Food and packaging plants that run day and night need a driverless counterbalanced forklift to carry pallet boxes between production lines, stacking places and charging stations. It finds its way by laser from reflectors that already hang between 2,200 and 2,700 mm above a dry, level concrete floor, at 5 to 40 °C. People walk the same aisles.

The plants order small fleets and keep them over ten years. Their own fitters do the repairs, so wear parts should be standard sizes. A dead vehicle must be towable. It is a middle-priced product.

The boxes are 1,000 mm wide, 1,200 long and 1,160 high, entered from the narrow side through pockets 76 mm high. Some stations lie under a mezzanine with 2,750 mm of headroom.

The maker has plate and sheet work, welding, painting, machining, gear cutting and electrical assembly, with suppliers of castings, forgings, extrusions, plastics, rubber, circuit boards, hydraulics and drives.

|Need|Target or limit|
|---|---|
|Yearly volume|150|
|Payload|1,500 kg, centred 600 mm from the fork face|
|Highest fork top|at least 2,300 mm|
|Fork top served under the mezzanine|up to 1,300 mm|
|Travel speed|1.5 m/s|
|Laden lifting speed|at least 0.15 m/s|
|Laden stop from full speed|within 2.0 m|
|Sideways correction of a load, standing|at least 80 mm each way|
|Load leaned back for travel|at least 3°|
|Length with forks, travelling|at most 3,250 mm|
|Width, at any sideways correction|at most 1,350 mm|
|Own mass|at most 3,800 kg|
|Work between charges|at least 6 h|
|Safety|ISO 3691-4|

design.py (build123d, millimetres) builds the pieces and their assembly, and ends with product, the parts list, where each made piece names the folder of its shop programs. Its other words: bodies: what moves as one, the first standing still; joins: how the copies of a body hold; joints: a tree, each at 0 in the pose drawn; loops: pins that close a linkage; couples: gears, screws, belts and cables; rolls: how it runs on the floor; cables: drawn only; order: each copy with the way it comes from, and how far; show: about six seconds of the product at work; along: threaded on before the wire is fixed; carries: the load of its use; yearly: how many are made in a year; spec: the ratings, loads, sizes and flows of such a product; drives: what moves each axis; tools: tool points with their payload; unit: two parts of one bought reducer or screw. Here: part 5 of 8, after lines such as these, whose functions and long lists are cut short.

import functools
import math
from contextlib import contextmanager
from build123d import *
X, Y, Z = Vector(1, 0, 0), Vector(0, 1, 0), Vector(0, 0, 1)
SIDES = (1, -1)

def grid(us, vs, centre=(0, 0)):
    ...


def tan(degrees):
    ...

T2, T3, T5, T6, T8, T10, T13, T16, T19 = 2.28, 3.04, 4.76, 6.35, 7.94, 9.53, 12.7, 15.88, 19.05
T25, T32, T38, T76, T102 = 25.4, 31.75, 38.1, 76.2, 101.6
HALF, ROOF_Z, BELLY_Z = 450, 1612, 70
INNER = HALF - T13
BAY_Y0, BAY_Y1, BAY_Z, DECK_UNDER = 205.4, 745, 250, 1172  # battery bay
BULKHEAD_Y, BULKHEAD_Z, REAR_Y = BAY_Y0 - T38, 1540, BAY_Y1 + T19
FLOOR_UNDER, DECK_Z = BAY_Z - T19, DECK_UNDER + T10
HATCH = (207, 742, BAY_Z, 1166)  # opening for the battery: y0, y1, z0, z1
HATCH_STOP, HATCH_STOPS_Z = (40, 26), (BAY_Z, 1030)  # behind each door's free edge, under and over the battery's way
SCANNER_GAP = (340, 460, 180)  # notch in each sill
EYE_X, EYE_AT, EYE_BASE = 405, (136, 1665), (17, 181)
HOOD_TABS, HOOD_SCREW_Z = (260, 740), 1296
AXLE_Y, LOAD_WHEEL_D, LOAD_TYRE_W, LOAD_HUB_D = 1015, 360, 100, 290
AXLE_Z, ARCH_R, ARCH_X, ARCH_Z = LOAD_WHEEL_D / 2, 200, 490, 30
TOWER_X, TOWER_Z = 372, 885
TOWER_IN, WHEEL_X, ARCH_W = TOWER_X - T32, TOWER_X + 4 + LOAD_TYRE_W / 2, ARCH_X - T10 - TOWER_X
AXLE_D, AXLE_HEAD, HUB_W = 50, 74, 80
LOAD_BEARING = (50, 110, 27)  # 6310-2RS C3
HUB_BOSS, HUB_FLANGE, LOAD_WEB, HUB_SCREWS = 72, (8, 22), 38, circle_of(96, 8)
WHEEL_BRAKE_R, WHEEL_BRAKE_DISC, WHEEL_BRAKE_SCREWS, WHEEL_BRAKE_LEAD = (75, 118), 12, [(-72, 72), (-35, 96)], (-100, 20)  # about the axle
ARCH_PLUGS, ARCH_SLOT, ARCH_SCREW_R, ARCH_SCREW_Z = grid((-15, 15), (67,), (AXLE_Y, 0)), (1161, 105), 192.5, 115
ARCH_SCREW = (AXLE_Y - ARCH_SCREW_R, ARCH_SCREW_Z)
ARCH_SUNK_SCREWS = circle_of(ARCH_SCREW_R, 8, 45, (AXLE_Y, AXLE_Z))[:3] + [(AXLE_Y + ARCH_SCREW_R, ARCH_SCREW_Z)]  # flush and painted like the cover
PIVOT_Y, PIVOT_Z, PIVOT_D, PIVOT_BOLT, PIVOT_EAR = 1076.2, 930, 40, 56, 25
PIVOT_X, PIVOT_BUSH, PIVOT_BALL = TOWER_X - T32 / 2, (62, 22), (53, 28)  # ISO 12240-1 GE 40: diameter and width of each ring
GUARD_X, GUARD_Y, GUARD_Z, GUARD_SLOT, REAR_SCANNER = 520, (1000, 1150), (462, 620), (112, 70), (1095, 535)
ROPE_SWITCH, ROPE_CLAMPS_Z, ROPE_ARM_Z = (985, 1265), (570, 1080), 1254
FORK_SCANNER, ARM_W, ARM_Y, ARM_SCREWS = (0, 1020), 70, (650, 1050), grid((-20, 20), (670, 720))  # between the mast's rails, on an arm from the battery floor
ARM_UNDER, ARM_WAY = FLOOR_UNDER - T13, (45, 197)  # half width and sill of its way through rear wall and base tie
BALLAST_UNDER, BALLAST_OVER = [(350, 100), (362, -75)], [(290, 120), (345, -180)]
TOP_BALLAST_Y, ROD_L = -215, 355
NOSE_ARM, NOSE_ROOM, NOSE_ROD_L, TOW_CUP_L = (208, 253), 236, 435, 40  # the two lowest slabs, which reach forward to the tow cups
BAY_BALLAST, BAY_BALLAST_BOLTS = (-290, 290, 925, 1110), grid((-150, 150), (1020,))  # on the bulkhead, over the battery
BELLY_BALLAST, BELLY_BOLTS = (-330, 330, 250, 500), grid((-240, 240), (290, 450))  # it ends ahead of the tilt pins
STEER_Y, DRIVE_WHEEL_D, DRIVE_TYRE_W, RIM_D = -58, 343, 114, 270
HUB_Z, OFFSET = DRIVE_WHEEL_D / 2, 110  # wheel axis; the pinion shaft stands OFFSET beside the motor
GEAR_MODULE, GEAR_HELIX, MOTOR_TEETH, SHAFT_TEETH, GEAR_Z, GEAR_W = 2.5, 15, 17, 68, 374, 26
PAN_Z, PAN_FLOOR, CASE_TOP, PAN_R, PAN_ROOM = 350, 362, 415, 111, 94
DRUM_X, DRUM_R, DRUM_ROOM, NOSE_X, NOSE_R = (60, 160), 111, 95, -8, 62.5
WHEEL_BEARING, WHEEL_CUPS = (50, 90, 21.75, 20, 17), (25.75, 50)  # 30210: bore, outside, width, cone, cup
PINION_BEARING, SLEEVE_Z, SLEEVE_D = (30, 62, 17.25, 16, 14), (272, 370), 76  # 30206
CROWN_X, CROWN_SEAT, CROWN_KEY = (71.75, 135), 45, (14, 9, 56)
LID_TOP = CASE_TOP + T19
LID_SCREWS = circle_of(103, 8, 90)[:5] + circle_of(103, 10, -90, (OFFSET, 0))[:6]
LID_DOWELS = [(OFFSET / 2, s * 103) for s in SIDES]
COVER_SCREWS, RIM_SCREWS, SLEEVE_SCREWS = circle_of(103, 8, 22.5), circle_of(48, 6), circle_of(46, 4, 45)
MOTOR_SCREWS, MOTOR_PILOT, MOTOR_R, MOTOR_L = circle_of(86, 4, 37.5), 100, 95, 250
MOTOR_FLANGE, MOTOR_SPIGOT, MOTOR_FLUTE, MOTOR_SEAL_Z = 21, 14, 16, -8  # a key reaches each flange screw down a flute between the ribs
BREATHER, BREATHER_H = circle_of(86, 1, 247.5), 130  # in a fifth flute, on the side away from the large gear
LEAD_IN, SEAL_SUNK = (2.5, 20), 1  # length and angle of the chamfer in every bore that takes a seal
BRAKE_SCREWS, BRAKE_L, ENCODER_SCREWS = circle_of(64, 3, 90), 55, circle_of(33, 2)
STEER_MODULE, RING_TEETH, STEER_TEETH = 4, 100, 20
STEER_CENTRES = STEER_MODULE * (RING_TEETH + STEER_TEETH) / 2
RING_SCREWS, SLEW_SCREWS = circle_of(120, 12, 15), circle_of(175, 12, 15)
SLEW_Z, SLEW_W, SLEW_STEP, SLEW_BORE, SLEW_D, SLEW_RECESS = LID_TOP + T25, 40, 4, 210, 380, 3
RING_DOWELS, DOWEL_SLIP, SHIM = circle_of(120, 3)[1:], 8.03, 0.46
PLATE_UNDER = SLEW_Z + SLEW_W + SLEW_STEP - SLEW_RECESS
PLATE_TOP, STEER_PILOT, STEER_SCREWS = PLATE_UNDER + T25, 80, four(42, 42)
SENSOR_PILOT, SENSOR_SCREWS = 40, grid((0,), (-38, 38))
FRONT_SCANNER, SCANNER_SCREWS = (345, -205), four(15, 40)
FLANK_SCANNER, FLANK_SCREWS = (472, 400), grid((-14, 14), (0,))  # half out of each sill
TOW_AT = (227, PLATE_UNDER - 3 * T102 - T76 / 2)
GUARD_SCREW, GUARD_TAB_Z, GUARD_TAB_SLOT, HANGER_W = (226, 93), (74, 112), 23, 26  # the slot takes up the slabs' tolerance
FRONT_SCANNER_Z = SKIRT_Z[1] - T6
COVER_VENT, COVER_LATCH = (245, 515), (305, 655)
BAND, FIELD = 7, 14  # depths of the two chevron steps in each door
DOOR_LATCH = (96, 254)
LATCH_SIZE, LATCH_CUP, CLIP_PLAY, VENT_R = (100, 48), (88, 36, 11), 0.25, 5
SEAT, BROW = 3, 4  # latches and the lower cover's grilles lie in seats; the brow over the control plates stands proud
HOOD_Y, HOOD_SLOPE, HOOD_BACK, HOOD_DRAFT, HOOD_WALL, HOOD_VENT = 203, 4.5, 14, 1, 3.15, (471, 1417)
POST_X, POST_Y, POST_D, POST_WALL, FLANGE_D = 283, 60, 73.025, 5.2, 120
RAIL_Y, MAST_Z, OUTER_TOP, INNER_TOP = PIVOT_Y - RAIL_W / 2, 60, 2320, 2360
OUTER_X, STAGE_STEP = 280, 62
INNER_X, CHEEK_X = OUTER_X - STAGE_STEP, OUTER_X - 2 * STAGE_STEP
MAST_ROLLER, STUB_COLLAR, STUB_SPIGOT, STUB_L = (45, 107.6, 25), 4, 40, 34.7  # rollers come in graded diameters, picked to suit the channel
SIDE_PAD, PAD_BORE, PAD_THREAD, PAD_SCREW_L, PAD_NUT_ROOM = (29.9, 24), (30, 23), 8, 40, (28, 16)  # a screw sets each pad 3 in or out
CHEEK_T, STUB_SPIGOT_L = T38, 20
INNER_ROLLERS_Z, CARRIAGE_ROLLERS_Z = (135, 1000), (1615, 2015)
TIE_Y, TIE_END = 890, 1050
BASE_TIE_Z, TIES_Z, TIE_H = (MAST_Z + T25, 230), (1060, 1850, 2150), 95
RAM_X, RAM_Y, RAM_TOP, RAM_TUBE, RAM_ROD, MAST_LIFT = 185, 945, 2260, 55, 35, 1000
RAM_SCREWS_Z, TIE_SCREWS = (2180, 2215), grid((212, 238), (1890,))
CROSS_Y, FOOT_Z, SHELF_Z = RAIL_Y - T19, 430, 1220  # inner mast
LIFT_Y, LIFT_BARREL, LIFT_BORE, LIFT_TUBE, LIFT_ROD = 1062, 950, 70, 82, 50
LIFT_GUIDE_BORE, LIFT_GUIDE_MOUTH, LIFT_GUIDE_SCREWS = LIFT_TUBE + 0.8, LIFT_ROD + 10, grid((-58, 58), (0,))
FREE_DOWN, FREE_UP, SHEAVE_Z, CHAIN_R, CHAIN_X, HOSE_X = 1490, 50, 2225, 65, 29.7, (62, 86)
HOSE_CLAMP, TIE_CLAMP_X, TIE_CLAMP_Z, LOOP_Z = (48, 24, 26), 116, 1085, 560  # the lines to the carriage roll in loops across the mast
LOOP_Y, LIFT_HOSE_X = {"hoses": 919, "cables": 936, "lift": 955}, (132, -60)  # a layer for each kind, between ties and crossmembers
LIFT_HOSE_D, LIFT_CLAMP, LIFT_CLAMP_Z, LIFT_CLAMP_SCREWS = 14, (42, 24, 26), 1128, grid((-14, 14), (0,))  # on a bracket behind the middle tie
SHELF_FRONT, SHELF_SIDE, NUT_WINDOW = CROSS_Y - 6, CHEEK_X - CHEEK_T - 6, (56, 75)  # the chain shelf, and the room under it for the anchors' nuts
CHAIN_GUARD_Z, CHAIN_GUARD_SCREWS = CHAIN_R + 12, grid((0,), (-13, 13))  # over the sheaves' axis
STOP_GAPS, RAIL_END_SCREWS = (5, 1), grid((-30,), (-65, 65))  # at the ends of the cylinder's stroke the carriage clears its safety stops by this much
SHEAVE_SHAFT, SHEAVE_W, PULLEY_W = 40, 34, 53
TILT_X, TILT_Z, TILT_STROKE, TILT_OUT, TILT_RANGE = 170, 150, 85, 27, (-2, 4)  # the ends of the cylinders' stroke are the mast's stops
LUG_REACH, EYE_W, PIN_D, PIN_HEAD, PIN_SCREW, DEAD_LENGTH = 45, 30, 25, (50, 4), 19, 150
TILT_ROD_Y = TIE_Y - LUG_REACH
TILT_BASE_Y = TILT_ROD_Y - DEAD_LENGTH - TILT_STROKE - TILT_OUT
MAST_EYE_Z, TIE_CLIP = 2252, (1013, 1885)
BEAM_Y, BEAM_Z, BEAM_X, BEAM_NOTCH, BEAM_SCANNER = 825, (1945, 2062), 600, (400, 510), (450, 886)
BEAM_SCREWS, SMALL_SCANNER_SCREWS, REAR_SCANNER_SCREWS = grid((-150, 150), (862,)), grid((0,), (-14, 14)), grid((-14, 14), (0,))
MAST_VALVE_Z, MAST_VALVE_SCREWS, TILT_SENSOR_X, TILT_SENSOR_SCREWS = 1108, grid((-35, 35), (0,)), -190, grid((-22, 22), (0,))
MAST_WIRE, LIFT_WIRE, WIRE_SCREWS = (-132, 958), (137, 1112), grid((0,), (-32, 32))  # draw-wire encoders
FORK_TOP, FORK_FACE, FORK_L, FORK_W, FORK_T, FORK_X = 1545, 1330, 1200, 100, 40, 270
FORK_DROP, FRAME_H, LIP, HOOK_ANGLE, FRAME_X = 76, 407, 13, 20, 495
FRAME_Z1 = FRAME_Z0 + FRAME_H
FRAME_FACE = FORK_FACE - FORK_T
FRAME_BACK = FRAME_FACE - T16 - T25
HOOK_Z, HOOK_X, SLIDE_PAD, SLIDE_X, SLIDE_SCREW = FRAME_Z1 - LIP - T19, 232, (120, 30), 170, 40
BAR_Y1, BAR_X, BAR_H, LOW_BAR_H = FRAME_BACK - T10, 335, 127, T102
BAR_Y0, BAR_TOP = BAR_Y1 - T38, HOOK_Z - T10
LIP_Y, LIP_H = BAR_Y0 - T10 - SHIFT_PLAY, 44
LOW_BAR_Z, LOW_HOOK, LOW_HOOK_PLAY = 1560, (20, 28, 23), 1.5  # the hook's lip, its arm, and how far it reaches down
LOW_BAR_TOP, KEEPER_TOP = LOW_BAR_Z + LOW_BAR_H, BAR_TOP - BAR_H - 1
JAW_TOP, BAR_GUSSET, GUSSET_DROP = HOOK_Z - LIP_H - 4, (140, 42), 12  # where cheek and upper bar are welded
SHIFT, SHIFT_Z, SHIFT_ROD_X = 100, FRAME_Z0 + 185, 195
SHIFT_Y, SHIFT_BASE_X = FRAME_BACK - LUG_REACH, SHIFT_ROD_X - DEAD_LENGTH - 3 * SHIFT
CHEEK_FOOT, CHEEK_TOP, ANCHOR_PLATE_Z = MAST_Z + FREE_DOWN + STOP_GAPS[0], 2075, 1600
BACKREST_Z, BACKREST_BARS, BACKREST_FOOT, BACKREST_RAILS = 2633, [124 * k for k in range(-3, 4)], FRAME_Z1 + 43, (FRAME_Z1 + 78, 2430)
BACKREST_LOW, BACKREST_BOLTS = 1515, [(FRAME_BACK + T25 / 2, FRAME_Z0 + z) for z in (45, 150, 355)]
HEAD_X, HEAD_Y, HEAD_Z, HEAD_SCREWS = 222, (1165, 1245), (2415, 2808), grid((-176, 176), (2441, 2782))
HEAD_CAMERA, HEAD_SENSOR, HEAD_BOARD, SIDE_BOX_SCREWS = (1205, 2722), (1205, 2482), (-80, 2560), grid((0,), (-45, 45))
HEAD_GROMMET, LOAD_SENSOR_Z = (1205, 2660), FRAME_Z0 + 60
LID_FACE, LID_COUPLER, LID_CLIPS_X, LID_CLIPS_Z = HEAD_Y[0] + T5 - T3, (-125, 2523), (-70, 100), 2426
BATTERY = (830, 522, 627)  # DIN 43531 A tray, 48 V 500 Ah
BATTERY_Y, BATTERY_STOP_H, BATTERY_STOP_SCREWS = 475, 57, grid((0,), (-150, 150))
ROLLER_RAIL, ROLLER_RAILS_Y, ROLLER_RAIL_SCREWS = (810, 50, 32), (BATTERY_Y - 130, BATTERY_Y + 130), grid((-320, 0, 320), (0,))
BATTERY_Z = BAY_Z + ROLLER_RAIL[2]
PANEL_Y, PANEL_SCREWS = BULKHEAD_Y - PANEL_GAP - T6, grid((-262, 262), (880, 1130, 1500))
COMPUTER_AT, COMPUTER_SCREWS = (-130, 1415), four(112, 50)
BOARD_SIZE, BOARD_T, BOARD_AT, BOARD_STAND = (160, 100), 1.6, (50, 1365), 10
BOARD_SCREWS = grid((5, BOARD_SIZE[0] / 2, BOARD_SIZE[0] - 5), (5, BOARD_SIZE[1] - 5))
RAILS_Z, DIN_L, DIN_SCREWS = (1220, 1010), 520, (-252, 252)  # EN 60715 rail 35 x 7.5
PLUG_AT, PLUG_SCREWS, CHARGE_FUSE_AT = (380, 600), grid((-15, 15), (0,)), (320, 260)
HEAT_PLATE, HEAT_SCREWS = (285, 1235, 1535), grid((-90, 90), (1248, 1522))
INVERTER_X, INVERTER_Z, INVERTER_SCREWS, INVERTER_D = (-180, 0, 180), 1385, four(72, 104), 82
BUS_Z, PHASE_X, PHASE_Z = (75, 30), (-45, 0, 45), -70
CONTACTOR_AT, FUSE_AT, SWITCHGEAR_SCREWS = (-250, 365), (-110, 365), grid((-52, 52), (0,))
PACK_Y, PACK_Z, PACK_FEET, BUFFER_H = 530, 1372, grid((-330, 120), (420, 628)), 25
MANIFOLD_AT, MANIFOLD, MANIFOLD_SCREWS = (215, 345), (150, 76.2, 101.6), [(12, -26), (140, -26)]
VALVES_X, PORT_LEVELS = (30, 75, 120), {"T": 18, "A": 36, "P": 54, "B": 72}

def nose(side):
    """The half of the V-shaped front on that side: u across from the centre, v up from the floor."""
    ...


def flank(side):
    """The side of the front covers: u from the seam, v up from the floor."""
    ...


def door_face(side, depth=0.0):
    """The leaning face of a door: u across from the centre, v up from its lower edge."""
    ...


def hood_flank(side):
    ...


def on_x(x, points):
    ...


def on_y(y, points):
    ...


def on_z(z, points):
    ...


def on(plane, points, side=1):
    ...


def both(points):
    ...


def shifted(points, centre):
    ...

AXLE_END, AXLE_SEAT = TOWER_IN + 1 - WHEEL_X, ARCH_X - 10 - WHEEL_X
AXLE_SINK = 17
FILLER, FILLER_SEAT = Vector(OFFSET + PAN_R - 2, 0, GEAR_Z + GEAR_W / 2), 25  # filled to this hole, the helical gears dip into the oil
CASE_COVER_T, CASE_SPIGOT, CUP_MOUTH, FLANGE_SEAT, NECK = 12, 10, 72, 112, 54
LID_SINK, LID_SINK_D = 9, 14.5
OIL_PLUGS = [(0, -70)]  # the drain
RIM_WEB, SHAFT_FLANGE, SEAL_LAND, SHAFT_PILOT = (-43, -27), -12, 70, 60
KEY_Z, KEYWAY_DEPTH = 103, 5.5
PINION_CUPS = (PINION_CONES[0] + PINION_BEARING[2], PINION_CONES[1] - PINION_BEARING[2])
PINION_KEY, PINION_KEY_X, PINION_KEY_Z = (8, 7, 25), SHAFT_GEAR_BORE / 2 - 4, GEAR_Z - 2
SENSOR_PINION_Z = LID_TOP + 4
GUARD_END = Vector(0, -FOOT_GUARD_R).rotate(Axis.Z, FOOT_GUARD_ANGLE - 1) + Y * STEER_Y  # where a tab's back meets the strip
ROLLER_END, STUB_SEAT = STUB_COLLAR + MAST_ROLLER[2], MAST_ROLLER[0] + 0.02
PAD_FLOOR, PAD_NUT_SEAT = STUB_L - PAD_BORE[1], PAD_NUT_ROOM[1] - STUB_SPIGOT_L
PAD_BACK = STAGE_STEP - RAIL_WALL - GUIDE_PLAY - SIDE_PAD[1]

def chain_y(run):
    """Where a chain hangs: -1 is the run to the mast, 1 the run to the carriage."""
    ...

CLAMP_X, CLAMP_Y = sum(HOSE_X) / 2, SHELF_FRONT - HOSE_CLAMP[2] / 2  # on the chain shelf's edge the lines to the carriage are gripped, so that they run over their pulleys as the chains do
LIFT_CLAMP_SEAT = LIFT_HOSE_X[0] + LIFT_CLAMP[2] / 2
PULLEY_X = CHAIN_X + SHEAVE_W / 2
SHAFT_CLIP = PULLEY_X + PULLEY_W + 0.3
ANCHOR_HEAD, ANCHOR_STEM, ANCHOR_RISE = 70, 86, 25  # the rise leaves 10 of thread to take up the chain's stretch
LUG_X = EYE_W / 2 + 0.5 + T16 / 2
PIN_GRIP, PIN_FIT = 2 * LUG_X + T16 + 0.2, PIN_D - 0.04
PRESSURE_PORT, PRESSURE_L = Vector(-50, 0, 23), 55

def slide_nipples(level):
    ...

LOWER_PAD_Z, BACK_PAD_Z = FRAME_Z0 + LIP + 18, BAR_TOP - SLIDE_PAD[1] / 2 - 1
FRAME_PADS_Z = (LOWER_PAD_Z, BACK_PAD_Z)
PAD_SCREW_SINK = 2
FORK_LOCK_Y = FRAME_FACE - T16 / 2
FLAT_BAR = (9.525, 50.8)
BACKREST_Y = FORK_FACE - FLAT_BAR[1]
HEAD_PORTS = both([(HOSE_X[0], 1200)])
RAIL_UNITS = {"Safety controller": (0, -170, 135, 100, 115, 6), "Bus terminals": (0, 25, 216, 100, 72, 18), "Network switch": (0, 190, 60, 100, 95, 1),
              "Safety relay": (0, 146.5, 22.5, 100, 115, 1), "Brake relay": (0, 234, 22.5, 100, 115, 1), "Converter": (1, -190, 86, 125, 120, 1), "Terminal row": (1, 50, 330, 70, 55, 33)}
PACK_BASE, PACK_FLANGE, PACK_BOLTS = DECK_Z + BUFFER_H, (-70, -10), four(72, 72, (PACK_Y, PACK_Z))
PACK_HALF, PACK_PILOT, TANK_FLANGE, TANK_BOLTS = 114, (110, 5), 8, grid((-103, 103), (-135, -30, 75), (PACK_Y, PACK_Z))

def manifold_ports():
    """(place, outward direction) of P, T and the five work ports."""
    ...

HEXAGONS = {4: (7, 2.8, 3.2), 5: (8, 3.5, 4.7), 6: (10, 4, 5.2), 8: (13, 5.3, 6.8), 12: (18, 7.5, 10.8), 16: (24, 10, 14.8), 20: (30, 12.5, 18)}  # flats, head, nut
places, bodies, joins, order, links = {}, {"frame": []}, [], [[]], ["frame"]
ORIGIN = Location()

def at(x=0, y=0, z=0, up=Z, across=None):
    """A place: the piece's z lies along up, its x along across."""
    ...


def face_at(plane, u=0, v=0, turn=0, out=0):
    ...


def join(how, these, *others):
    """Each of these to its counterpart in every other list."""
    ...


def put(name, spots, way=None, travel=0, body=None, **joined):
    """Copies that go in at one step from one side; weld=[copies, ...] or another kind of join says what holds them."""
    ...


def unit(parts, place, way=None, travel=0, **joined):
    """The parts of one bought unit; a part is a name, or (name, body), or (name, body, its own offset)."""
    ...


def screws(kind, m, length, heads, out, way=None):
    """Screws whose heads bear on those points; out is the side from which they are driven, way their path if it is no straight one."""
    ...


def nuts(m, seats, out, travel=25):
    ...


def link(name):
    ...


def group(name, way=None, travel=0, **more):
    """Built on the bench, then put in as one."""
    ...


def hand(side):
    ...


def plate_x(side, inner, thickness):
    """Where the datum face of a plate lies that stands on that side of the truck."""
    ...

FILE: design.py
def weld_chassis():
    floor = put("Battery floor", at(z=FLOOR_UNDER))
    bulkhead = put("Bulkhead", at(y=BAY_Y0), -Y, 100, weld=[floor])
    rear = put("Rear wall", at(y=REAR_Y), Y, 100, weld=[floor])
    deck = put("Deck", at(z=DECK_UNDER), Z, 450, weld=[bulkhead, rear])
    plate = put("Drive plate", at(z=PLATE_UNDER), -Y, 100, weld=[bulkhead])
    put("Floor lug", [at(s * TILT_X + k * LUG_X, TILT_BASE_Y, FLOOR_UNDER, X, -Y) for s in SIDES for k in SIDES], -Z, 200, weld=[floor])
    put("Stanchion", at(T10 / 2), Z, 400, weld=[deck, rear])
    post = put("Latch post", ORIGIN, -Y, 100, weld=[plate])
    walls, gussets = [], []
    for s in SIDES:
        tower = put("Tower", at(plate_x(s, TOWER_IN, T32)), Y, 100, weld=[rear])
        wall = put(f"{hand(s).title()} wall", at(plate_x(s, INNER, T13)), X * s, 100, weld=[floor, bulkhead, rear, deck, plate])
        arch = put("Wheel arch", at(s * TOWER_X, AXLE_Y - s * AXLE_Y, 0, Z, X * s), X * s, 150, weld=[tower, wall])
        put("Axle nut", at(s * TOWER_IN, AXLE_Y, AXLE_Z, -X * s), -X * s, 30, weld=[tower])
        put("Hatch stop", [at(plate_x(s, HALF - T3 - T10, T10), HATCH[1], z) for z in HATCH_STOPS_Z], X * s, 30, weld=[wall])
        gussets += put("Roof gusset", at(0, EYE_AT[0], 0, Z, X * s), Z, 150, weld=[wall])
        put("Scanner guard", at(s * TOWER_X, sum(GUARD_Y) / 2, 0, Z, X * s), X * s, 150, weld=[tower])
        put("Rope arm", at(s * (INNER - T13 / 2)), Y, 150, weld=[wall])
        radial = Z.rotate(Axis.X, math.degrees(math.asin((AXLE_Y - ROPE_SWITCH[0]) / ARCH_R)))
        put("Rope eye", at(*(Vector(s * ROPE_X, AXLE_Y, AXLE_Z) + radial * ARCH_R), radial), Z, 40, weld=[arch])
        put("Hood tab", [hood_tab_place(s, y) for y in HOOD_TABS], Z, 60, weld=[wall])
        ear = put("Skirt ear", face_at(flank(s), out=-T5 - T10 / 2) * Rot(0, 90 - 90 * s, 0), -Y, 100, weld=[wall])
        if s > 0:
            put("Scanner shelf", at(z=FRONT_SCANNER_Z), -Z, 150, weld=[ear])
        put("Flank shelf", at(0, FLANK_SCANNER[1] * (1 - s), SCANNER_GAP[2], Z, X * s), -Z, 150, weld=[wall])
        put("Door strike", face_at(door_face(s, BAND + SEAT + LATCH_CUP[2]), 0, DOOR_LATCH[1], 90 - 90 * s), -Y, 80, weld=[post])
        put("Cover strike", face_at(nose(s), s * COVER_LATCH[0], out=-SEAT - LATCH_CUP[2]), -Y, 50, weld=[plate])
        walls += wall
    roof = put("Roof", ORIGIN, Z, 100, weld=[walls, gussets])
    put("Lifting eye", [at(s * EYE_X) for s in SIDES], Z, 50, weld=[roof])
    put("Post pad", [at(s * POST_X, POST_Y, ROOF_Z) for s in SIDES], Z, 120, weld=[roof])


IN_EYE = Rot(0, 90, 0)
ROPE_X, SMALL_SCANNER = INNER + 20, ["Small scanner", "Small scanner window", "Small scanner cap"]


def hood_tab_place(side, y):
    return face_at(hood_flank(side), side * y, (HOOD_WALL + T8) * tan(HOOD_DRAFT), out=-HOOD_WALL)


def clevis_pin(centre, out, foot):
    """A pin that slips through the clevis about that centre, between its head and a circlip; foot points to where the lugs stand."""
    head = centre + out * (LUG_X + T16 / 2)
    pin = put("Clevis pin", at(*head, out, foot), out, 75)
    screws("Cap screw", 5, 16, [head + foot * PIN_SCREW + out * PIN_HEAD[1]], out)
    put("Circlip 25", at(*(head - out * (PIN_GRIP + 1.25)), out), -out, 12, snap=[pin])


def fit_underside():
    unit(["Floor scanner", "Floor scanner window", "Floor scanner cap"], at(*FRONT_SCANNER, FRONT_SCANNER_Z), -Y, 200)
    screws("Cap screw", 6, 16, on_z(FRONT_SCANNER_Z + T6, shifted(SCANNER_SCREWS, FRONT_SCANNER)), Z)
    for s in SIDES:
        centre, top = (s * FLANK_SCANNER[0], FLANK_SCANNER[1]), SCANNER_GAP[2]
        unit(SMALL_SCANNER, at(*centre, top - T10, -Z, -Y * s), -Z, 220)
        screws("Sunk screw", 5, 20, on_z(top, shifted(FLANK_SCREWS, centre)), Z)
    for s in SIDES:
        base, rod_eye = at(s * TILT_X, TILT_BASE_Y, TILT_Z, Y, -X), Pos(0, 0, TILT_ROD_Y - TILT_BASE_Y)
        unit([("Tilt cylinder", f"{hand(s)} tilt cylinder"), ("Tilt rod", f"{hand(s)} tilt rod", rod_eye), ("Tilt eye ball", "frame", IN_EYE), ("Tilt eye ball", "mast", rod_eye * IN_EYE)], base, -Z, 200)
        clevis_pin(base.position, X * s, Z)
    for k in (1, 2):
        put("Belly ballast", at(z=FLOOR_UNDER - k * T76), -Z, 250)
    screws("Bolt", 16, 170, on_z(FLOOR_UNDER - 2 * T76, BELLY_BOLTS), -Z)
    for s in SIDES:
        for k in (0.5, 1.5):
            put("Front ballast", at(0, 0, PLATE_UNDER - k * T102, Z * s, X * s), -Y, 480)
            put("Front ballast", at(0, 0, PLATE_TOP + k * T102, Z * s, X * s), [Z * 160, -Y * 480])
        put("Top ballast", at(0, 0, PLATE_TOP + 2.5 * T102, Z * s, X * s), [Z * 160, -Y * 480])
        put("Nose ballast", at(0, 0, PLATE_UNDER - 2.5 * T102, Z * s, X * s), -Z, 260)
        with group(f"{hand(s)} tow block", -Z, 180):
            slab = put("Tow block", at(0, 0, TOW_AT[1], Z * s, X * s))
            put("Guard hanger", at(s * GUARD_SCREW[0], GUARD_END.Y), -Z, 20, weld=[slab])
    put("Nose rod", [at(*top, -Z) for top in on_z(PLATE_TOP, both(BALLAST_UNDER))], -Z, NOSE_ROD_L)
    nuts(20, ballast_washers(on_z(TOW_AT[1] - T76 / 2, both(BALLAST_UNDER)), -Z), -Z)
    put("Ballast rod", [at(*foot) for foot in on_z(PLATE_UNDER, both(BALLAST_OVER))], Z, ROD_L)
    nuts(20, ballast_washers(on_z(PLATE_TOP + 3 * T102, both(BALLAST_OVER)), Z), Z)


def ballast_washers(seats, out):
    put("Ballast washer", [at(*seat, out) for seat in seats], out, 30)
    return [seat + out * 3 for seat in seats]


def fit_load_wheel(s):
    wheel, out = f"{hand(s)} load wheel", X * s
    centre = at(s * WHEEL_X, AXLE_Y, AXLE_Z, out)
    with group(wheel, out, 180):
        hub = put("Load hub", centre, body=wheel)
        for k in SIDES:
            unit([("Load bearing outer", wheel), "Load bearing inner"], centre * Pos(0, 0, k * HUB_W / 2) * Rot(90 + 90 * k, 0, 0), out * k, 50, press=[hub])
            if k > 0:
                put("Hub spacer", centre * Pos(0, 0, LOAD_BEARING[2] - HUB_W / 2), -out, 80)
        unit([("Wheel brake disc", wheel), "Wheel brake"], centre, -out, 70)
        with link(wheel):
            with group(f"{hand(s)} load rim", out, 120):
                put("Load tyre", centre, out, 120, press=[put("Load rim", centre)])
            screws("Cap screw", 10, 40, on(Plane(centre).offset(LOAD_WEB), HUB_SCREWS), out)
        put("Axle spacer", at(s * TOWER_X, AXLE_Y, AXLE_Z, out), -out, 30)
    put("Axle", centre, out, 160)
    screws("Cap screw", 16, 150, [Vector(s * (WHEEL_X + AXLE_SEAT + 6 - AXLE_SINK), AXLE_Y, AXLE_Z)], out)
    screws("Cap screw", 10, 50, on_x(s * TOWER_IN, shifted(WHEEL_BRAKE_SCREWS, (AXLE_Y, AXLE_Z))), -out)
    put("Wheel cover", at(plate_x(s, ARCH_X - T10, T10)), out, 50)
    screws("Sunk screw", 5, 25, on_x(s * ARCH_X, ARCH_SUNK_SCREWS), out)
    screws("Button screw", 5, 25, on_x(s * ARCH_X, [ARCH_SCREW]), out)
    screws("Button screw", 6, 10, on_x(s * ARCH_X, ARCH_PLUGS), out)


def steered(points):
    return [p + Y * STEER_Y for p in points]


def on_wheel(x, way=1):
    return at(x, STEER_Y, HUB_Z, X * way)

def build_drive_unit():
    """The steered part: gear case, wheel, motor, brake and ring gear."""
    axis, shaft_axis = at(y=STEER_Y), at(OFFSET, STEER_Y) * Rot(0, 0, 180 / SHAFT_TEETH)
    case = put("Gear case", axis)
    bearing = ["Wheel bearing cup", ("Wheel bearing cone", "drive wheel")]
    outer = unit(bearing, on_wheel(WHEEL_CUPS[0], -1), -X, 60, press=[case])
    put("Wheel seal", on_wheel(NOSE_X + SEAL_SUNK), -X, 30, press=[case])
    with link("drive wheel"):
        shaft = put("Wheel shaft", on_wheel(0), -X, 160)
        put("Wheel spacer", on_wheel(0), X, 150)
    inner = unit(bearing, on_wheel(WHEEL_CUPS[1]), X, 130, press=[case])
    with link("drive wheel"):
        join("press", shaft, outer[1:], inner[1:])
        put("Crown shim", on_wheel(CROWN_X[0]), X, 110)
        for s in SIDES:
            put("Crown key", at(KEY_Z, STEER_Y + s * (CROWN_SEAT / 2 - KEYWAY_DEPTH), HUB_Z, Y * s), [Y * s * 12, X * 100])
        put("Crown wheel", on_wheel(0), X, 110)
        put("Keeper plate", on_wheel(CROWN_X[1]), X, 40)
        screws("Bolt", 16, 35, [on_wheel(CROWN_X[1] + T8).position], X)
    put("Pinion shim", at(OFFSET, STEER_Y, PAN_FLOOR), Z, 70)
    with group("pinion cartridge", Z, 200):
        cartridge = put("Pinion sleeve", at(OFFSET, STEER_Y))
        bearing = ["Pinion bearing cup", ("Pinion bearing cone", "pinion shaft")]
        lower = unit(bearing, at(OFFSET, STEER_Y, PINION_CUPS[0], -Z), -Z, 30, press=[cartridge])
        pinion = put("Bevel pinion", shaft_axis, -Z, 150, "pinion shaft")
        put("Pinion spacer", shaft_axis, Z, 130, "pinion shaft")
        upper = unit(bearing, at(OFFSET, STEER_Y, PINION_CUPS[1]), Z, 60, press=[cartridge])
        join("press", pinion, lower[1:], upper[1:])
    screws("Sunk screw", 6, 20, steered(on_z(SLEEVE_Z[1], shifted(SLEEVE_SCREWS, (OFFSET, 0)))), Z)
    with link("pinion shaft"):
        put("Pinion key", shaft_axis * Pos(PINION_KEY_X, 0, PINION_KEY_Z), [shaft_axis.x_axis.direction * 8, Z * 60])
        put("Shaft gear", shaft_axis * Pos(0, 0, GEAR_Z), Z, 60)
        put("Pinion nut", at(OFFSET, STEER_Y, GEAR_Z + GEAR_W), Z, 30)
    with group("case cover", X, 30):
        put("Gear case cover", on_wheel(DRUM_X[1]))
        put("Cover O-ring", on_wheel(DRUM_X[1] - 5), -X, 20)
        put("Oil plug", [on_wheel(DRUM_X[1] + CASE_COVER_T) * Pos(u, v) for u, v in OIL_PLUGS], X, 20)
    screws("Cap screw", 8, 25, on_x(DRUM_X[1] + CASE_COVER_T, shifted(COVER_SCREWS, (STEER_Y, HUB_Z))), X)
    put("Oil plug", at(*(FILLER + Y * STEER_Y), X), X, 20)
    lid = put("Gear case lid", at(0, STEER_Y, CASE_TOP), Z, 30)
    put("Dowel", [at(*p) for p in steered(on_z(CASE_TOP - 12, LID_DOWELS))], Z, 45, press=[case])
    screws("Cap screw", 8, 25, steered(on_z(LID_TOP - LID_SINK, LID_SCREWS)), Z)
    put("Dowel", [at(*p) for p in steered(on_z(LID_TOP - 12, RING_DOWELS))], Z, 45, press=[lid])
    put("Steering gear", at(0, STEER_Y, LID_TOP), Z, 340)
    unit(["Slewing ring inner", ("Slewing ring outer", "frame")], at(0, STEER_Y, SLEW_Z), Z, 320)
    screws("Cap screw", 10, 80, steered(on_z(SLEW_Z + SLEW_W, RING_SCREWS)), Z)
    lead = math.pi * GEAR_MODULE * MOTOR_TEETH / math.sin(math.radians(GEAR_HELIX))
    with group("traction motor", Z, 150, lead=lead, at=[0, STEER_Y, 0]):
        unit(["Traction motor", ("Traction rotor", "traction rotor")], at(0, STEER_Y, LID_TOP))
        put("Motor O-ring", at(0, STEER_Y, LID_TOP + MOTOR_SEAL_Z), -Z, 70)
        with link("traction rotor"):
            put("Motor pinion", at(0, STEER_Y, GEAR_Z), -Z, 40)
            put("Pinion washer", at(0, STEER_Y, GEAR_Z, -Z), -Z, 20)
            screws("Button screw", 6, 16, [Vector(0, STEER_Y, GEAR_Z - T3)], -Z)
    screws("Cap screw", 8, 30, steered(on_z(LID_TOP + MOTOR_FLANGE, MOTOR_SCREWS)), Z, [Z * (MOTOR_L + 20)])
    put("Breather", [at(*seat) for seat in steered(on_z(LID_TOP, BREATHER))], Z, MOTOR_L + 20)
    top = LID_TOP + MOTOR_L
    unit(["Brake", ("Brake disc", "traction rotor")], at(0, STEER_Y, top), Z, 90)
    screws("Cap screw", 8, 70, steered(on_z(top + BRAKE_L, BRAKE_SCREWS)), Z)
    put("Traction encoder", at(0, STEER_Y, top + BRAKE_L), Z, 40)
    screws("Cap screw", 4, 10, steered(on_z(top + BRAKE_L + 3, ENCODER_SCREWS)), Z)
    with link("drive wheel"):
        with group("drive wheel", -X, 130):
            rim = put("Drive rim", on_wheel(0))
            put("Drive tyre", on_wheel(0), -X, 130, press=[rim])
        screws("Bolt", 12, 30, on_x(RIM_WEB[0], shifted(RIM_SCREWS, (STEER_Y, HUB_Z))), -X)


def fit_steering():
    mesh = Rot(0, 0, 180 / STEER_TEETH)
    motor, sensor = at(-STEER_CENTRES, STEER_Y), at(STEER_CENTRES, STEER_Y)
    unit(["Steering motor", ("Steering shaft", "steering pinion", mesh)], motor * Pos(0, 0, PLATE_TOP), Z, 320)
    screws("Bolt", 8, 30, on_z(PLATE_TOP + 12, shifted(STEER_SCREWS, (-STEER_CENTRES, STEER_Y))), Z)
    with link("steering pinion"):
        put("Steering pinion", motor * Pos(0, 0, LID_TOP + 1) * mesh, [-Z * 40, X * 200, -Z * 450])
        put("Gear washer", at(-STEER_CENTRES, STEER_Y, LID_TOP + 1, -Z), -Z, 20)
        screws("Cap screw", 8, 20, [Vector(-STEER_CENTRES, STEER_Y, LID_TOP + 1 - T5)], -Z)
    unit(["Steering encoder", ("Steering encoder shaft", "sensor pinion", mesh)], sensor * Pos(0, 0, PLATE_TOP), Z, 320)
    screws("Cap screw", 6, 20, on_z(PLATE_TOP + 6, shifted(SENSOR_SCREWS, (STEER_CENTRES, STEER_Y))), Z)
    with link("sensor pinion"):
        put("Sensor pinion", sensor * Pos(0, 0, SENSOR_PINION_Z) * mesh, [-Z * 40, -X * 200, -Z * 450])
        put("Pinion washer", at(STEER_CENTRES, STEER_Y, SENSOR_PINION_Z, -Z), -Z, 20)
        screws("Button screw", 6, 16, [Vector(STEER_CENTRES, STEER_Y, SENSOR_PINION_Z - T3)], -Z)
    with link("drive unit"), group("drive unit", -Z, 760):
        build_drive_unit()
    screws("Cap screw", 12, 50, steered(on_z(PLATE_TOP, SLEW_SCREWS)), Z, [Z * 380, -Y * 400])


def fit_board(plane):
    seats = on(plane, BOARD_SCREWS)
    put("Board standoff", [at(*seat, plane.z_dir) for seat in seats], plane.z_dir, 15)
    put("Valve board", face_at(plane, out=BOARD_STAND), plane.z_dir, 20)
    screws("Cap screw", 3, 6, on(plane.offset(BOARD_STAND + BOARD_T), BOARD_SCREWS), plane.z_dir)


PANEL = Plane((0, PANEL_Y, 0), X, -Y)
HEAT_FACE = Plane((0, BAY_Y0 + T10, 0), -X, Y)


def fit_cabinet():
    put("Panel standoff", [at(*seat, -Y) for seat in on_y(BULKHEAD_Y, PANEL_SCREWS)], -Y, 20)
    with group("backplate", -Y, 200):
        put("Backplate", at(y=PANEL_Y))
        put("Computer", face_at(PANEL, *COMPUTER_AT), -Y, 30)
        screws("Cap screw", 5, 10, on(PANEL.offset(4), shifted(COMPUTER_SCREWS, COMPUTER_AT)), -Y)
        fit_board(Plane(face_at(PANEL, *BOARD_AT)))
        rails = put("DIN rail", [face_at(PANEL, 0, z) for z in RAILS_Z], -Y, 20)
        screws("Button screw", 5, 8, on(PANEL.offset(1), grid(DIN_SCREWS, RAILS_Z)), -Y)
        for name, (rail_no, x, *_) in RAIL_UNITS.items():
            put(name, face_at(PANEL, x, RAILS_Z[rail_no]), -Y, 30, snap=[rails[rail_no:rail_no + 1]])
    screws("Cap screw", 6, 16, on(PANEL, PANEL_SCREWS), -Y)


def fit_deck():
    put("Heat plate", at(y=BAY_Y0), Y, 60)
    screws("Cap screw", 8, 20, on(HEAT_FACE, HEAT_SCREWS), Y)
    put("Inverter", [face_at(HEAT_FACE, x, INVERTER_Z) for x in INVERTER_X], Y, 60)
    screws("Cap screw", 6, 16, on(HEAT_FACE.offset(10), [p for x in INVERTER_X for p in shifted(INVERTER_SCREWS, (x, INVERTER_Z))]), Y)
    put("Busbar", [face_at(HEAT_FACE, 0, INVERTER_Z + v, out=INVERTER_D) for v in BUS_Z], Y, 30)
    screws("Bolt", 8, 16, on(HEAT_FACE.offset(INVERTER_D + T5), grid(INVERTER_X, BUS_Z, (0, INVERTER_Z))), Y)
    for name, centre in (("Contactor", CONTACTOR_AT), ("Main fuse", FUSE_AT)):
        put(name, at(*centre, DECK_Z), Z, 400)
        screws("Cap screw", 6, 12, on_z(DECK_Z + 5, shifted(SWITCHGEAR_SCREWS, centre)), Z)
    put("Rubber buffer", [at(*foot) for foot in on_z(DECK_Z, PACK_FEET)], Z, 20)
    with group("power pack", Z, 500):
        put("Pump block", ORIGIN)
        put("Oil tank", ORIGIN, -X, 200)
        screws("Cap screw", 8, 25, on_x(PACK_FLANGE[0] - TANK_FLANGE, TANK_BOLTS), -X)
        put("Pump motor", ORIGIN, X, 60)
        screws("Cap screw", 10, 45, on_x(PACK_FLANGE[1] + 22, PACK_BOLTS), X)
    screws("Cap screw", 8, 16, on_z(PACK_BASE + 6, PACK_FEET), Z)
    base = Vector(*MANIFOLD_AT, DECK_Z)
    with group("valve block", Z, 400):
        put("Manifold", at(*base))
        for place, out in manifold_ports():
            put("Hose fitting", at(*(base + place), out), out, 20)
        for name, x in zip(("Lift valve", "Spool valve", "Spool valve"), VALVES_X):
            put(name, at(*(base + Vector(x, 0, MANIFOLD[2]))), Z, 100)
    screws("Cap screw", 8, 110, on_z(DECK_Z + MANIFOLD[2], shifted(MANIFOLD_SCREWS, MANIFOLD_AT)), Z)
    put("Charge fuse", at(*CHARGE_FUSE_AT, DECK_UNDER, -Z), [-Z * 20, X * 240])
    screws("Cap screw", 6, 12, on_z(DECK_UNDER - 5, shifted(SWITCHGEAR_SCREWS, CHARGE_FUSE_AT)), -Z, [-Z * 80, X * 260])
    put("Battery plug", at(*PLUG_AT, DECK_UNDER, -Z), [-Z * 20, X * 140])
    screws("Cap screw", 6, 40, on_z(DECK_UNDER - 34, shifted(PLUG_SCREWS, PLUG_AT)), -Z)


roller_axes = {}


def weld_stubs(carrier, s, x, levels):
    return put("Roller stub", [at(s * x, PIVOT_Y, z, X * s) for z in levels], X * s, 40, weld=[carrier])


def fit_rollers(stubs, s, x, levels):
    for stub, z, height in zip(stubs, levels, ("lower", "upper")):
        seat, name = at(s * x, PIVOT_Y, z, X * s), f"{hand(s)} {height} {links[-1]} roller"
        roller_axes[name] = (links[-1], seat.position)
        unit(["Mast roller inner", ("Mast roller outer", name)], seat * Pos(0, 0, STUB_COLLAR), X * s, 45, press=[[stub]])
        put("Circlip 45", seat * Pos(0, 0, ROLLER_END + 0.1), X * s, 15, snap=[[stub]])
        put(f"Set screw M12x{PAD_SCREW_L}", seat * Pos(0, 0, PAD_BACK + PAD_THREAD - PAD_SCREW_L) * Rot(180, 0, 0), -X * s, 65)
        put("Side pad", seat * Pos(0, 0, PAD_BACK), X * s, 30)
        nuts(12, [seat.position + X * (s * PAD_NUT_SEAT)], -X * s, 40)


def chain_anchors(y, seat_z):
    for s in SIDES:
        with group(f"{hand(s)} {links[-1]} chain anchor", Z, 70):
            put("Chain anchor", at(s * CHAIN_X, y, seat_z + T25 + ANCHOR_RISE))
            put("Nut M16", at(s * CHAIN_X, y, seat_z + T25), -Z, 80)
    for k in (0, 1):
        nuts(16, on_z(seat_z - k * HEXAGONS[16][2], both([(CHAIN_X, y)])), -Z, 45 - 15 * k)


def wire_encoder(centre, z, up):
    put("Wire encoder", at(*centre, z, up), up, 30)
    screws("Cap screw", 5, 12, on_z(z + 4 * up.Z, shifted(WIRE_SCREWS, centre)), up, [up * 90, Y * 250])


def hose_clamps(seats, out):
    put("Hose clamp", [at(*seat, out) for seat in seats], out, 40)
    screws("Cap screw", 6, 35, [seat + out * HOSE_CLAMP[2] for seat in seats], out)


def build_outer_mast():
    sole = put("Mast sole", at(z=MAST_Z))
    rails = put("Outer rail", [at(s * OUTER_X, PIVOT_Y, MAST_Z, Z, Y * s) for s in SIDES], Y, 60, weld=[sole])
    base = put("Base tie", at(z=BASE_TIE_Z[0]), -Y, 200, weld=[sole, rails])
    ties = [put(name, at(z=z), -Y, 100, weld=[rails]) for name, z in zip(("Middle tie", "Upper tie", "Top tie"), TIES_Z)]
    put("Lug", [at(s * TILT_X + k * LUG_X, TIE_Y, TILT_Z, X, Z) for s in SIDES for k in SIDES], -Y, 30, weld=[base])
    put("Beam shelf", at(z=BEAM_Z[0] - T13), -Y, 30, weld=[ties[1]])
    put("Hose bracket", at(LIFT_CLAMP_SEAT), Y, 30, weld=[ties[0]])
    for s, rail_copy in zip(SIDES, rails):
        put("Trunnion", at(s * OUTER_X, PIVOT_Y, PIVOT_Z, X * s), X * s, 40, weld=[[rail_copy]])
    wire_encoder(MAST_WIRE, BASE_TIE_Z[0], Z)
    hose_clamps(on_y(TIE_Y + T16, both([(TIE_CLAMP_X, TIE_CLAMP_Z)])), Y)
    put("Lift hose clamp", at(LIFT_CLAMP_SEAT, LOOP_Y["lift"], LIFT_CLAMP_Z, -X), -X, 40)
    screws("Cap screw", 6, 35, on_x(LIFT_CLAMP_SEAT - LIFT_CLAMP[2], shifted(LIFT_CLAMP_SCREWS, (LOOP_Y["lift"], LIFT_CLAMP_Z))), -X)
    for s in SIDES:
        unit(["Mast ram", ("Mast ram rod", "inner mast", Pos(0, 0, INNER_TOP - BASE_TIE_Z[0]))], at(s * RAM_X, RAM_Y, BASE_TIE_Z[0]), Z, 2300)
        put("Lifting ring", at(s * OUTER_X, PIVOT_Y, MAST_EYE_Z, X * s, Z), X * s, 30)
        put("Cable clip", at(s * (OUTER_X + T16), *TIE_CLIP, X * s, Z), X * s, 20, glue=[ties[1]])
        with link("frame"), group(f"{hand(s)} pivot block", X * s, 50):
            block_place = at(s * PIVOT_X, PIVOT_Y, PIVOT_Z, -X * s, -Y * s)
            unit(["Pivot bush", ("Pivot ball", "mast")], block_place, -X * s, 50, press=[put("Pivot block", block_place)])
    screws("Cap screw", 12, 40, on_z(MAST_Z, both([(RAM_X, RAM_Y)])), -Z)
    screws("Button screw", 8, 25, on_y(TIE_Y, grid((-RAM_X, RAM_X), RAM_SCREWS_Z)), -Y)
    screws("Button screw", 6, 12, on_y(TIE_Y, TIE_SCREWS), -Y)
    front = Plane((0, TIE_Y, MAST_VALVE_Z), X, -Y)
    put("Mast valve", face_at(front), -Y, 30)
    screws("Cap screw", 8, 60, on(front.offset(46), MAST_VALVE_SCREWS), -Y)
    put("Pressure sensor", at(*front.from_local_coords(PRESSURE_PORT), -X), -X, 20)
    put("Tilt sensor", face_at(front, TILT_SENSOR_X), -Y, 30)
    screws("Cap screw", 5, 12, on(front.offset(4), shifted(TILT_SENSOR_SCREWS, (TILT_SENSOR_X, 0))), -Y)
    with group("scanner beam", -Y, 120):
        put("Scanner beam", ORIGIN)
        for x, y in both([BEAM_SCANNER]):
            unit(SMALL_SCANNER, at(x, y, BEAM_Z[1] - T5, -Z, -X), Y, 100)
        screws("Button screw", 5, 16, on_z(BEAM_Z[1], both(shifted(SMALL_SCANNER_SCREWS, BEAM_SCANNER))), Z)
    screws("Cap screw", 8, 16, on_z(BEAM_Z[0] + T5, BEAM_SCREWS), Z)


def build_inner_mast():
    foot = put("Foot crossmember", at(y=RAIL_Y))
    rails = put("Inner rail", [at(s * INNER_X, PIVOT_Y, MAST_Z, Z, Y * s) for s in SIDES], Y, 60, weld=[foot])
    cross = put("Chain crossmember", at(y=RAIL_Y), -Y, 40, weld=[rails])
    shelf = put("Cylinder shelf", at(z=FOOT_Z - T25), Y, 180, weld=[foot])
    put("Shelf gusset", [at(s * 40, RAIL_Y, FOOT_Z - T25) for s in SIDES], Y, 180, weld=[foot, shelf])
    put("Chain shelf", at(z=SHELF_Z), -Y, 180, weld=[cross])
    put("Mast head", at(z=INNER_TOP), Z, 40, weld=[rails])
    for s, rail_copy in zip(SIDES, rails):
        put("Upper stop", at(s * INNER_X, PIVOT_Y, CHEEK_TOP + FREE_UP + STOP_GAPS[1], Z, -X * s), [-X * s * 60, Y * 200], weld=[[rail_copy]])
    for s, rail_copy in zip(SIDES, rails):
        fit_rollers(weld_stubs([rail_copy], s, INNER_X, INNER_ROLLERS_Z), s, INNER_X, INNER_ROLLERS_Z)
    hose_clamps(on_y(SHELF_FRONT, both([(CLAMP_X, SHELF_Z + T25 / 2)])), -Y)
    chain_anchors(chain_y(-1), SHELF_Z)
    with group("free lift cylinder", Y, 200):
        head = at(0, LIFT_Y, SHEAVE_Z)
        _, rod = unit(["Lift cylinder", ("Lift rod", "lift ram", Pos(0, 0, SHEAVE_Z - FOOT_Z))], at(0, LIFT_Y, FOOT_Z))
        with link("lift ram"):
            shaft = put("Sheave shaft", at(*head.position, X), X, 150, press=[[rod]])
            for s in SIDES:
                unit(["Sheave inner", ("Sheave outer", f"{hand(s)} sheave")], at(s * (CHAIN_X - SHEAVE_W / 2), LIFT_Y, SHEAVE_Z, X * s), X * s, 110, press=[shaft])
                put("Hose pulley", at(s * PULLEY_X, LIFT_Y, SHEAVE_Z, X * s), X * s, 80, f"{hand(s)} hose pulley")
                put("Circlip 40", at(s * (SHAFT_CLIP + 0.1), LIFT_Y, SHEAVE_Z, X * s), X * s, 15, snap=[shaft])
            put("Chain guard", at(0, LIFT_Y, SHEAVE_Z + CHAIN_GUARD_Z), Z, 20)
            screws("Cap screw", 8, 20, on_z(SHEAVE_Z + CHAIN_GUARD_Z + T6, shifted(CHAIN_GUARD_SCREWS, (0, LIFT_Y))), Z)
    screws("Cap screw", 12, 40, [Vector(0, LIFT_Y, FOOT_Z - T25)], -Z)
    put("Cylinder guide", at(0, LIFT_Y, SHELF_Z + T25), [Z * 160, -Y * 150])
    screws("Cap screw", 10, 30, on_z(SHELF_Z + T25 + T10, shifted(LIFT_GUIDE_SCREWS, (0, LIFT_Y))), Z)
    wire_encoder(LIFT_WIRE, INNER_TOP, -Z)
    put("Wire end", at(*MAST_WIRE, INNER_TOP, -Z), -Z, 20)
    with link("carriage"), group("carriage", -Z, 2800):
        build_carriage()
    put("Lower stop", [at(s * INNER_X, PIVOT_Y, MAST_Z, Z, X * s) for s in SIDES], -Z, 40)
    screws("Cap screw", 10, 25, on_z(MAST_Z - T10, both(shifted(RAIL_END_SCREWS, (INNER_X, PIVOT_Y)))), -Z)


def slide_pads(seats, out, kind, length, wall, sunk=0):
    """Two pads on a face that looks along out, screwed and greased from behind it."""
    put("Slide pad", [at(*seat, out, X) for seat in seats], out, 20)
    screws(kind, 6, length, [seat + X * (k * SLIDE_SCREW) - out * (wall - sunk) for seat in seats for k in SIDES], -out)
    put("Grease nipple", [at(*(seat - out * wall), -out) for seat in seats], -out, 30)


def build_shift_frame():
    frame = put("Fork frame", at(y=FRAME_BACK))
    put("Fork plate", at(y=FRAME_FACE), Y, 30, weld=[frame])
    hook = put("Hook plate", at(z=HOOK_Z), -Y, 30, weld=[frame])
    put("Hook lip", at(y=LIP_Y), -Y, 40, weld=[hook])
    put("Frame keeper", at(0, FRAME_BACK, KEEPER_TOP), -Y, 100, weld=[frame])
    put("Lower hook", [at(s * SLIDE_X) for s in SIDES], -Y, 40, weld=[frame])
    put("Lug", [at(SHIFT_ROD_X, FRAME_BACK, SHIFT_Z + k * LUG_X, Z, -X) for k in SIDES], -Y, 40, weld=[frame])
    slide_pads(on_z(HOOK_Z, both([(SLIDE_X, (BAR_Y0 + BAR_Y1) / 2)])), -Z, "Cap screw", 25, T19)
    slide_pads(on_y(LIP_Y, both([(SLIDE_X, BACK_PAD_Z)])), Y, "Cap screw", 25, T19)
    for z in FRAME_PADS_Z:
        slide_pads(on_y(FRAME_BACK, slide_nipples(z)), -Y, "Sunk screw", 30, T25, PAD_SCREW_SINK)
    rod_eye = Pos(0, 0, SHIFT_ROD_X - SHIFT_BASE_X) * Rot(0, 0, 90)
    unit([("Shift cylinder", "carriage"), ("Shift rod", None, rod_eye), ("Shift eye ball", "carriage", IN_EYE), ("Shift eye ball", None, rod_eye * IN_EYE)],
         at(SHIFT_BASE_X, SHIFT_Y, SHIFT_Z, X, -Y), -Y, 100)
    clevis_pin(Vector(SHIFT_ROD_X, SHIFT_Y, SHIFT_Z), Z, Y)
    face = Plane((0, FRAME_FACE, LOAD_SENSOR_Z), -X, Y)
    put("Load sensor", face_at(face), Y, 30)
    screws("Cap screw", 5, 12, on(face.offset(4), TILT_SENSOR_SCREWS), Y)


def build_carriage():
    plate = put("Anchor plate", at(z=ANCHOR_PLATE_Z))
    cheeks = put("Carriage cheek", [at(s * (CHEEK_X - CHEEK_T / 2)) for s in SIDES], Y, 200, weld=[plate])
    bars = put("Lower bar", at(0, BAR_Y0, LOW_BAR_Z), Y, 60, weld=[cheeks]) + put("Carriage bar", at(0, BAR_Y0, BAR_TOP - BAR_H), Y, 60, weld=[cheeks])
    put("Bar gusset", [at(s * CHEEK_X, BAR_Y0, JAW_TOP - GUSSET_DROP - T25 / 2, Z * s, X * s) for s in SIDES], -Y, 180, weld=[cheeks, bars[1:]])
    post = put("Bar post", at(SHIFT_BASE_X - LUG_REACH - T19 / 2), Y, 100, weld=[bars])
    put("Lug", [at(SHIFT_BASE_X - LUG_REACH, SHIFT_Y + k * LUG_X, SHIFT_Z, Y, Z) for k in SIDES], Y, 100, weld=[post])
    posts = put("Head post", [at(s * (CHEEK_X - CHEEK_T / 2)) for s in SIDES], Z, 40, weld=[cheeks])
    tray = put("Head tray", ORIGIN, Z, 40, weld=[posts])
    put("Head strip", [at(0, HEAD_Y[0] + T5, z + s * T5, Z * s, X * s) for s, z in zip(SIDES, HEAD_Z)], -Y, 30, weld=[tray])
    for s, cheek in zip(SIDES, cheeks):
        fit_rollers(weld_stubs([cheek], s, CHEEK_X, CARRIAGE_ROLLERS_Z), s, CHEEK_X, CARRIAGE_ROLLERS_Z)
    chain_anchors(chain_y(1), ANCHOR_PLATE_Z)
    put("Wire end", at(*LIFT_WIRE, CHEEK_TOP), Z, 20)
    put("Tray grommet", [at(*port, HEAD_Z[0] + T5) for port in HEAD_PORTS], Z, 20, snap=[tray])
    fit_board(Plane((HEAD_BOARD[0], HEAD_Y[1] - T5, HEAD_BOARD[1]), X, -Y))
    with group("head lid", -Y, 120):
        lid = put("Head lid", ORIGIN)
        put("Lid grommet", at(-HEAD_X, *HEAD_GROMMET, -X), -X, 20, snap=[lid])
        put("Cable coupler", at(LID_COUPLER[0], LID_FACE, LID_COUPLER[1], -Y), -Y, 20, glue=[lid])
        put("Cable clip", [at(x, LID_FACE, LID_CLIPS_Z, -Y) for x in LID_CLIPS_X], -Y, 20, glue=[lid])
        put("Load camera", at(HEAD_X, *HEAD_CAMERA, X), X, 30)
        unit(["Range sensor housing", "Range sensor core", "Range sensor"], at(-HEAD_X, *HEAD_SENSOR, -X, -Y), -X, 30)
        for s, centre in ((1, HEAD_CAMERA), (-1, HEAD_SENSOR)):
            screws("Button screw", 5, 12, on_x(s * (HEAD_X - T3), shifted(SIDE_BOX_SCREWS, centre)), -X * s)
    screws("Button screw", 8, 12, on_y(LID_FACE, HEAD_SCREWS), -Y)
    with link("shift frame"), group("shift frame", X, 900):
        build_shift_frame()
    clevis_pin(Vector(SHIFT_BASE_X, SHIFT_Y, SHIFT_Z), -Y, -X)


def fit_mast():
    with link("mast"), group("mast", Z, 1700):
        build_outer_mast()
        with link("inner mast"):
            with group("inner mast", Z, 2400):
                build_inner_mast()
            screws("Cap screw", 12, 50, on_z(INNER_TOP + T32, both([(RAM_X, RAM_Y)])), Z)
    screws("Cap screw", 16, 50, on_z(TOWER_Z + PIVOT_EAR, grid((-PIVOT_X, PIVOT_X), (PIVOT_Y - PIVOT_BOLT, PIVOT_Y + PIVOT_BOLT))), Z)
    with link("mast"):
        for s in SIDES:
            clevis_pin(Vector(s * TILT_X, TILT_ROD_Y, TILT_Z), X * s, Y)


def fit_fork_scanner():
    with group("fork scanner", Y, 620):
        put("Scanner arm", at(z=ARM_UNDER))
        unit(SMALL_SCANNER, at(*FORK_SCANNER, ARM_UNDER, -Z, X), -Z, 30)
        screws("Sunk screw", 5, 20, on_z(FLOOR_UNDER, shifted(SMALL_SCANNER_SCREWS, FORK_SCANNER)), Z)
    screws("Cap screw", 8, 25, on_z(ARM_UNDER, ARM_SCREWS), -Z)

def fit_forks():
    forks = [fork for s in SIDES for fork in put("Fork", at(s * FORK_X), X * s, 320)]
    screws("Cap screw", 12, 40, on_z(FRAME_Z1 + 28, both([(FORK_X, FORK_LOCK_Y)])), Z)
    with group("backrest", Z, 1350):
        y = BACKREST_Y + FLAT_BAR[1] / 2
        top = put("Backrest top", at(-FRAME_X - T13, y, BACKREST_Z - T10 / 2, X, Z))
        sides = put("Backrest side", [at(s * (FRAME_X + T13 / 2)) for s in SIDES], -Z, 40, weld=[top])
        bars = put("Backrest bar", [at(x, y, BACKREST_FOOT) for x in BACKREST_BARS], Y, 70, weld=[top])
        for z in BACKREST_RAILS:
            put("Backrest rail", at(-FRAME_X, BACKREST_Y - T10 / 2, z, X, Y), -Y, 60, weld=[sides, bars])
    for s in SIDES:
        screws("Bolt", 12, 30, on_x(s * (FRAME_X + T13), BACKREST_BOLTS), X * s)
    return forks


def fit_side_sensors(s):
    out = X * s
    unit(SMALL_SCANNER, at(s * (TOWER_X + 50), REAR_SCANNER[0], REAR_SCANNER[1] + 40, -Z, -Y * s), Y, 180)
    screws("Cap screw", 5, 40, on_x(s * TOWER_IN, shifted(REAR_SCANNER_SCREWS, REAR_SCANNER)), -out)
    lamp = Pos(-20 * s, 0, 29) * Rot(0, -90 * s, 0)
    unit(["Rope switch", ("Rope switch lamp", None, lamp)], at(s * INNER, *ROPE_SWITCH, out, Y * s), out, 60)
    screws("Cap screw", 5, 20, on_x(s * (INNER - T13), grid((0,), (-25, 25), ROPE_SWITCH)), -out)
    put("Rope clamp", [at(s * ROPE_X, ROPE_SWITCH[0], z) for z in ROPE_CLAMPS_Z], out, 60)


def fit_battery():
    for k in (0, 1):
        put("Bay ballast", at(y=BAY_Y0 + k * T76), [Y * 20, X * 760])
    screws("Bolt", 16, 170, on_y(BAY_Y0 + 2 * T76, BAY_BALLAST_BOLTS), Y, [Y * 175, X * 660])
    rails = put("Roller rail", [at(0, y, BAY_Z) for y in ROLLER_RAILS_Y], X, 900)
    screws("Cap screw", 8, 16, on_z(BAY_Z + 3, [p for y in ROLLER_RAILS_Y for p in shifted(ROLLER_RAIL_SCREWS, (0, y))]), Z, [Z * 70, X * 820])
    for s in (-1, 1):
        if s > 0:
            unit(["Battery", "Battery cells"], at(0, BATTERY_Y, BATTERY_Z), X, 900, rests=[rails])
        centre = (s * (BATTERY[0] / 2 + 10), BATTERY_Y)
        put("Battery stop", at(*centre, BAY_Z), X * s, 60)
        screws("Cap screw", 8, 70, on_z(BAY_Z + BATTERY_STOP_H, shifted(BATTERY_STOP_SCREWS, centre)), Z)
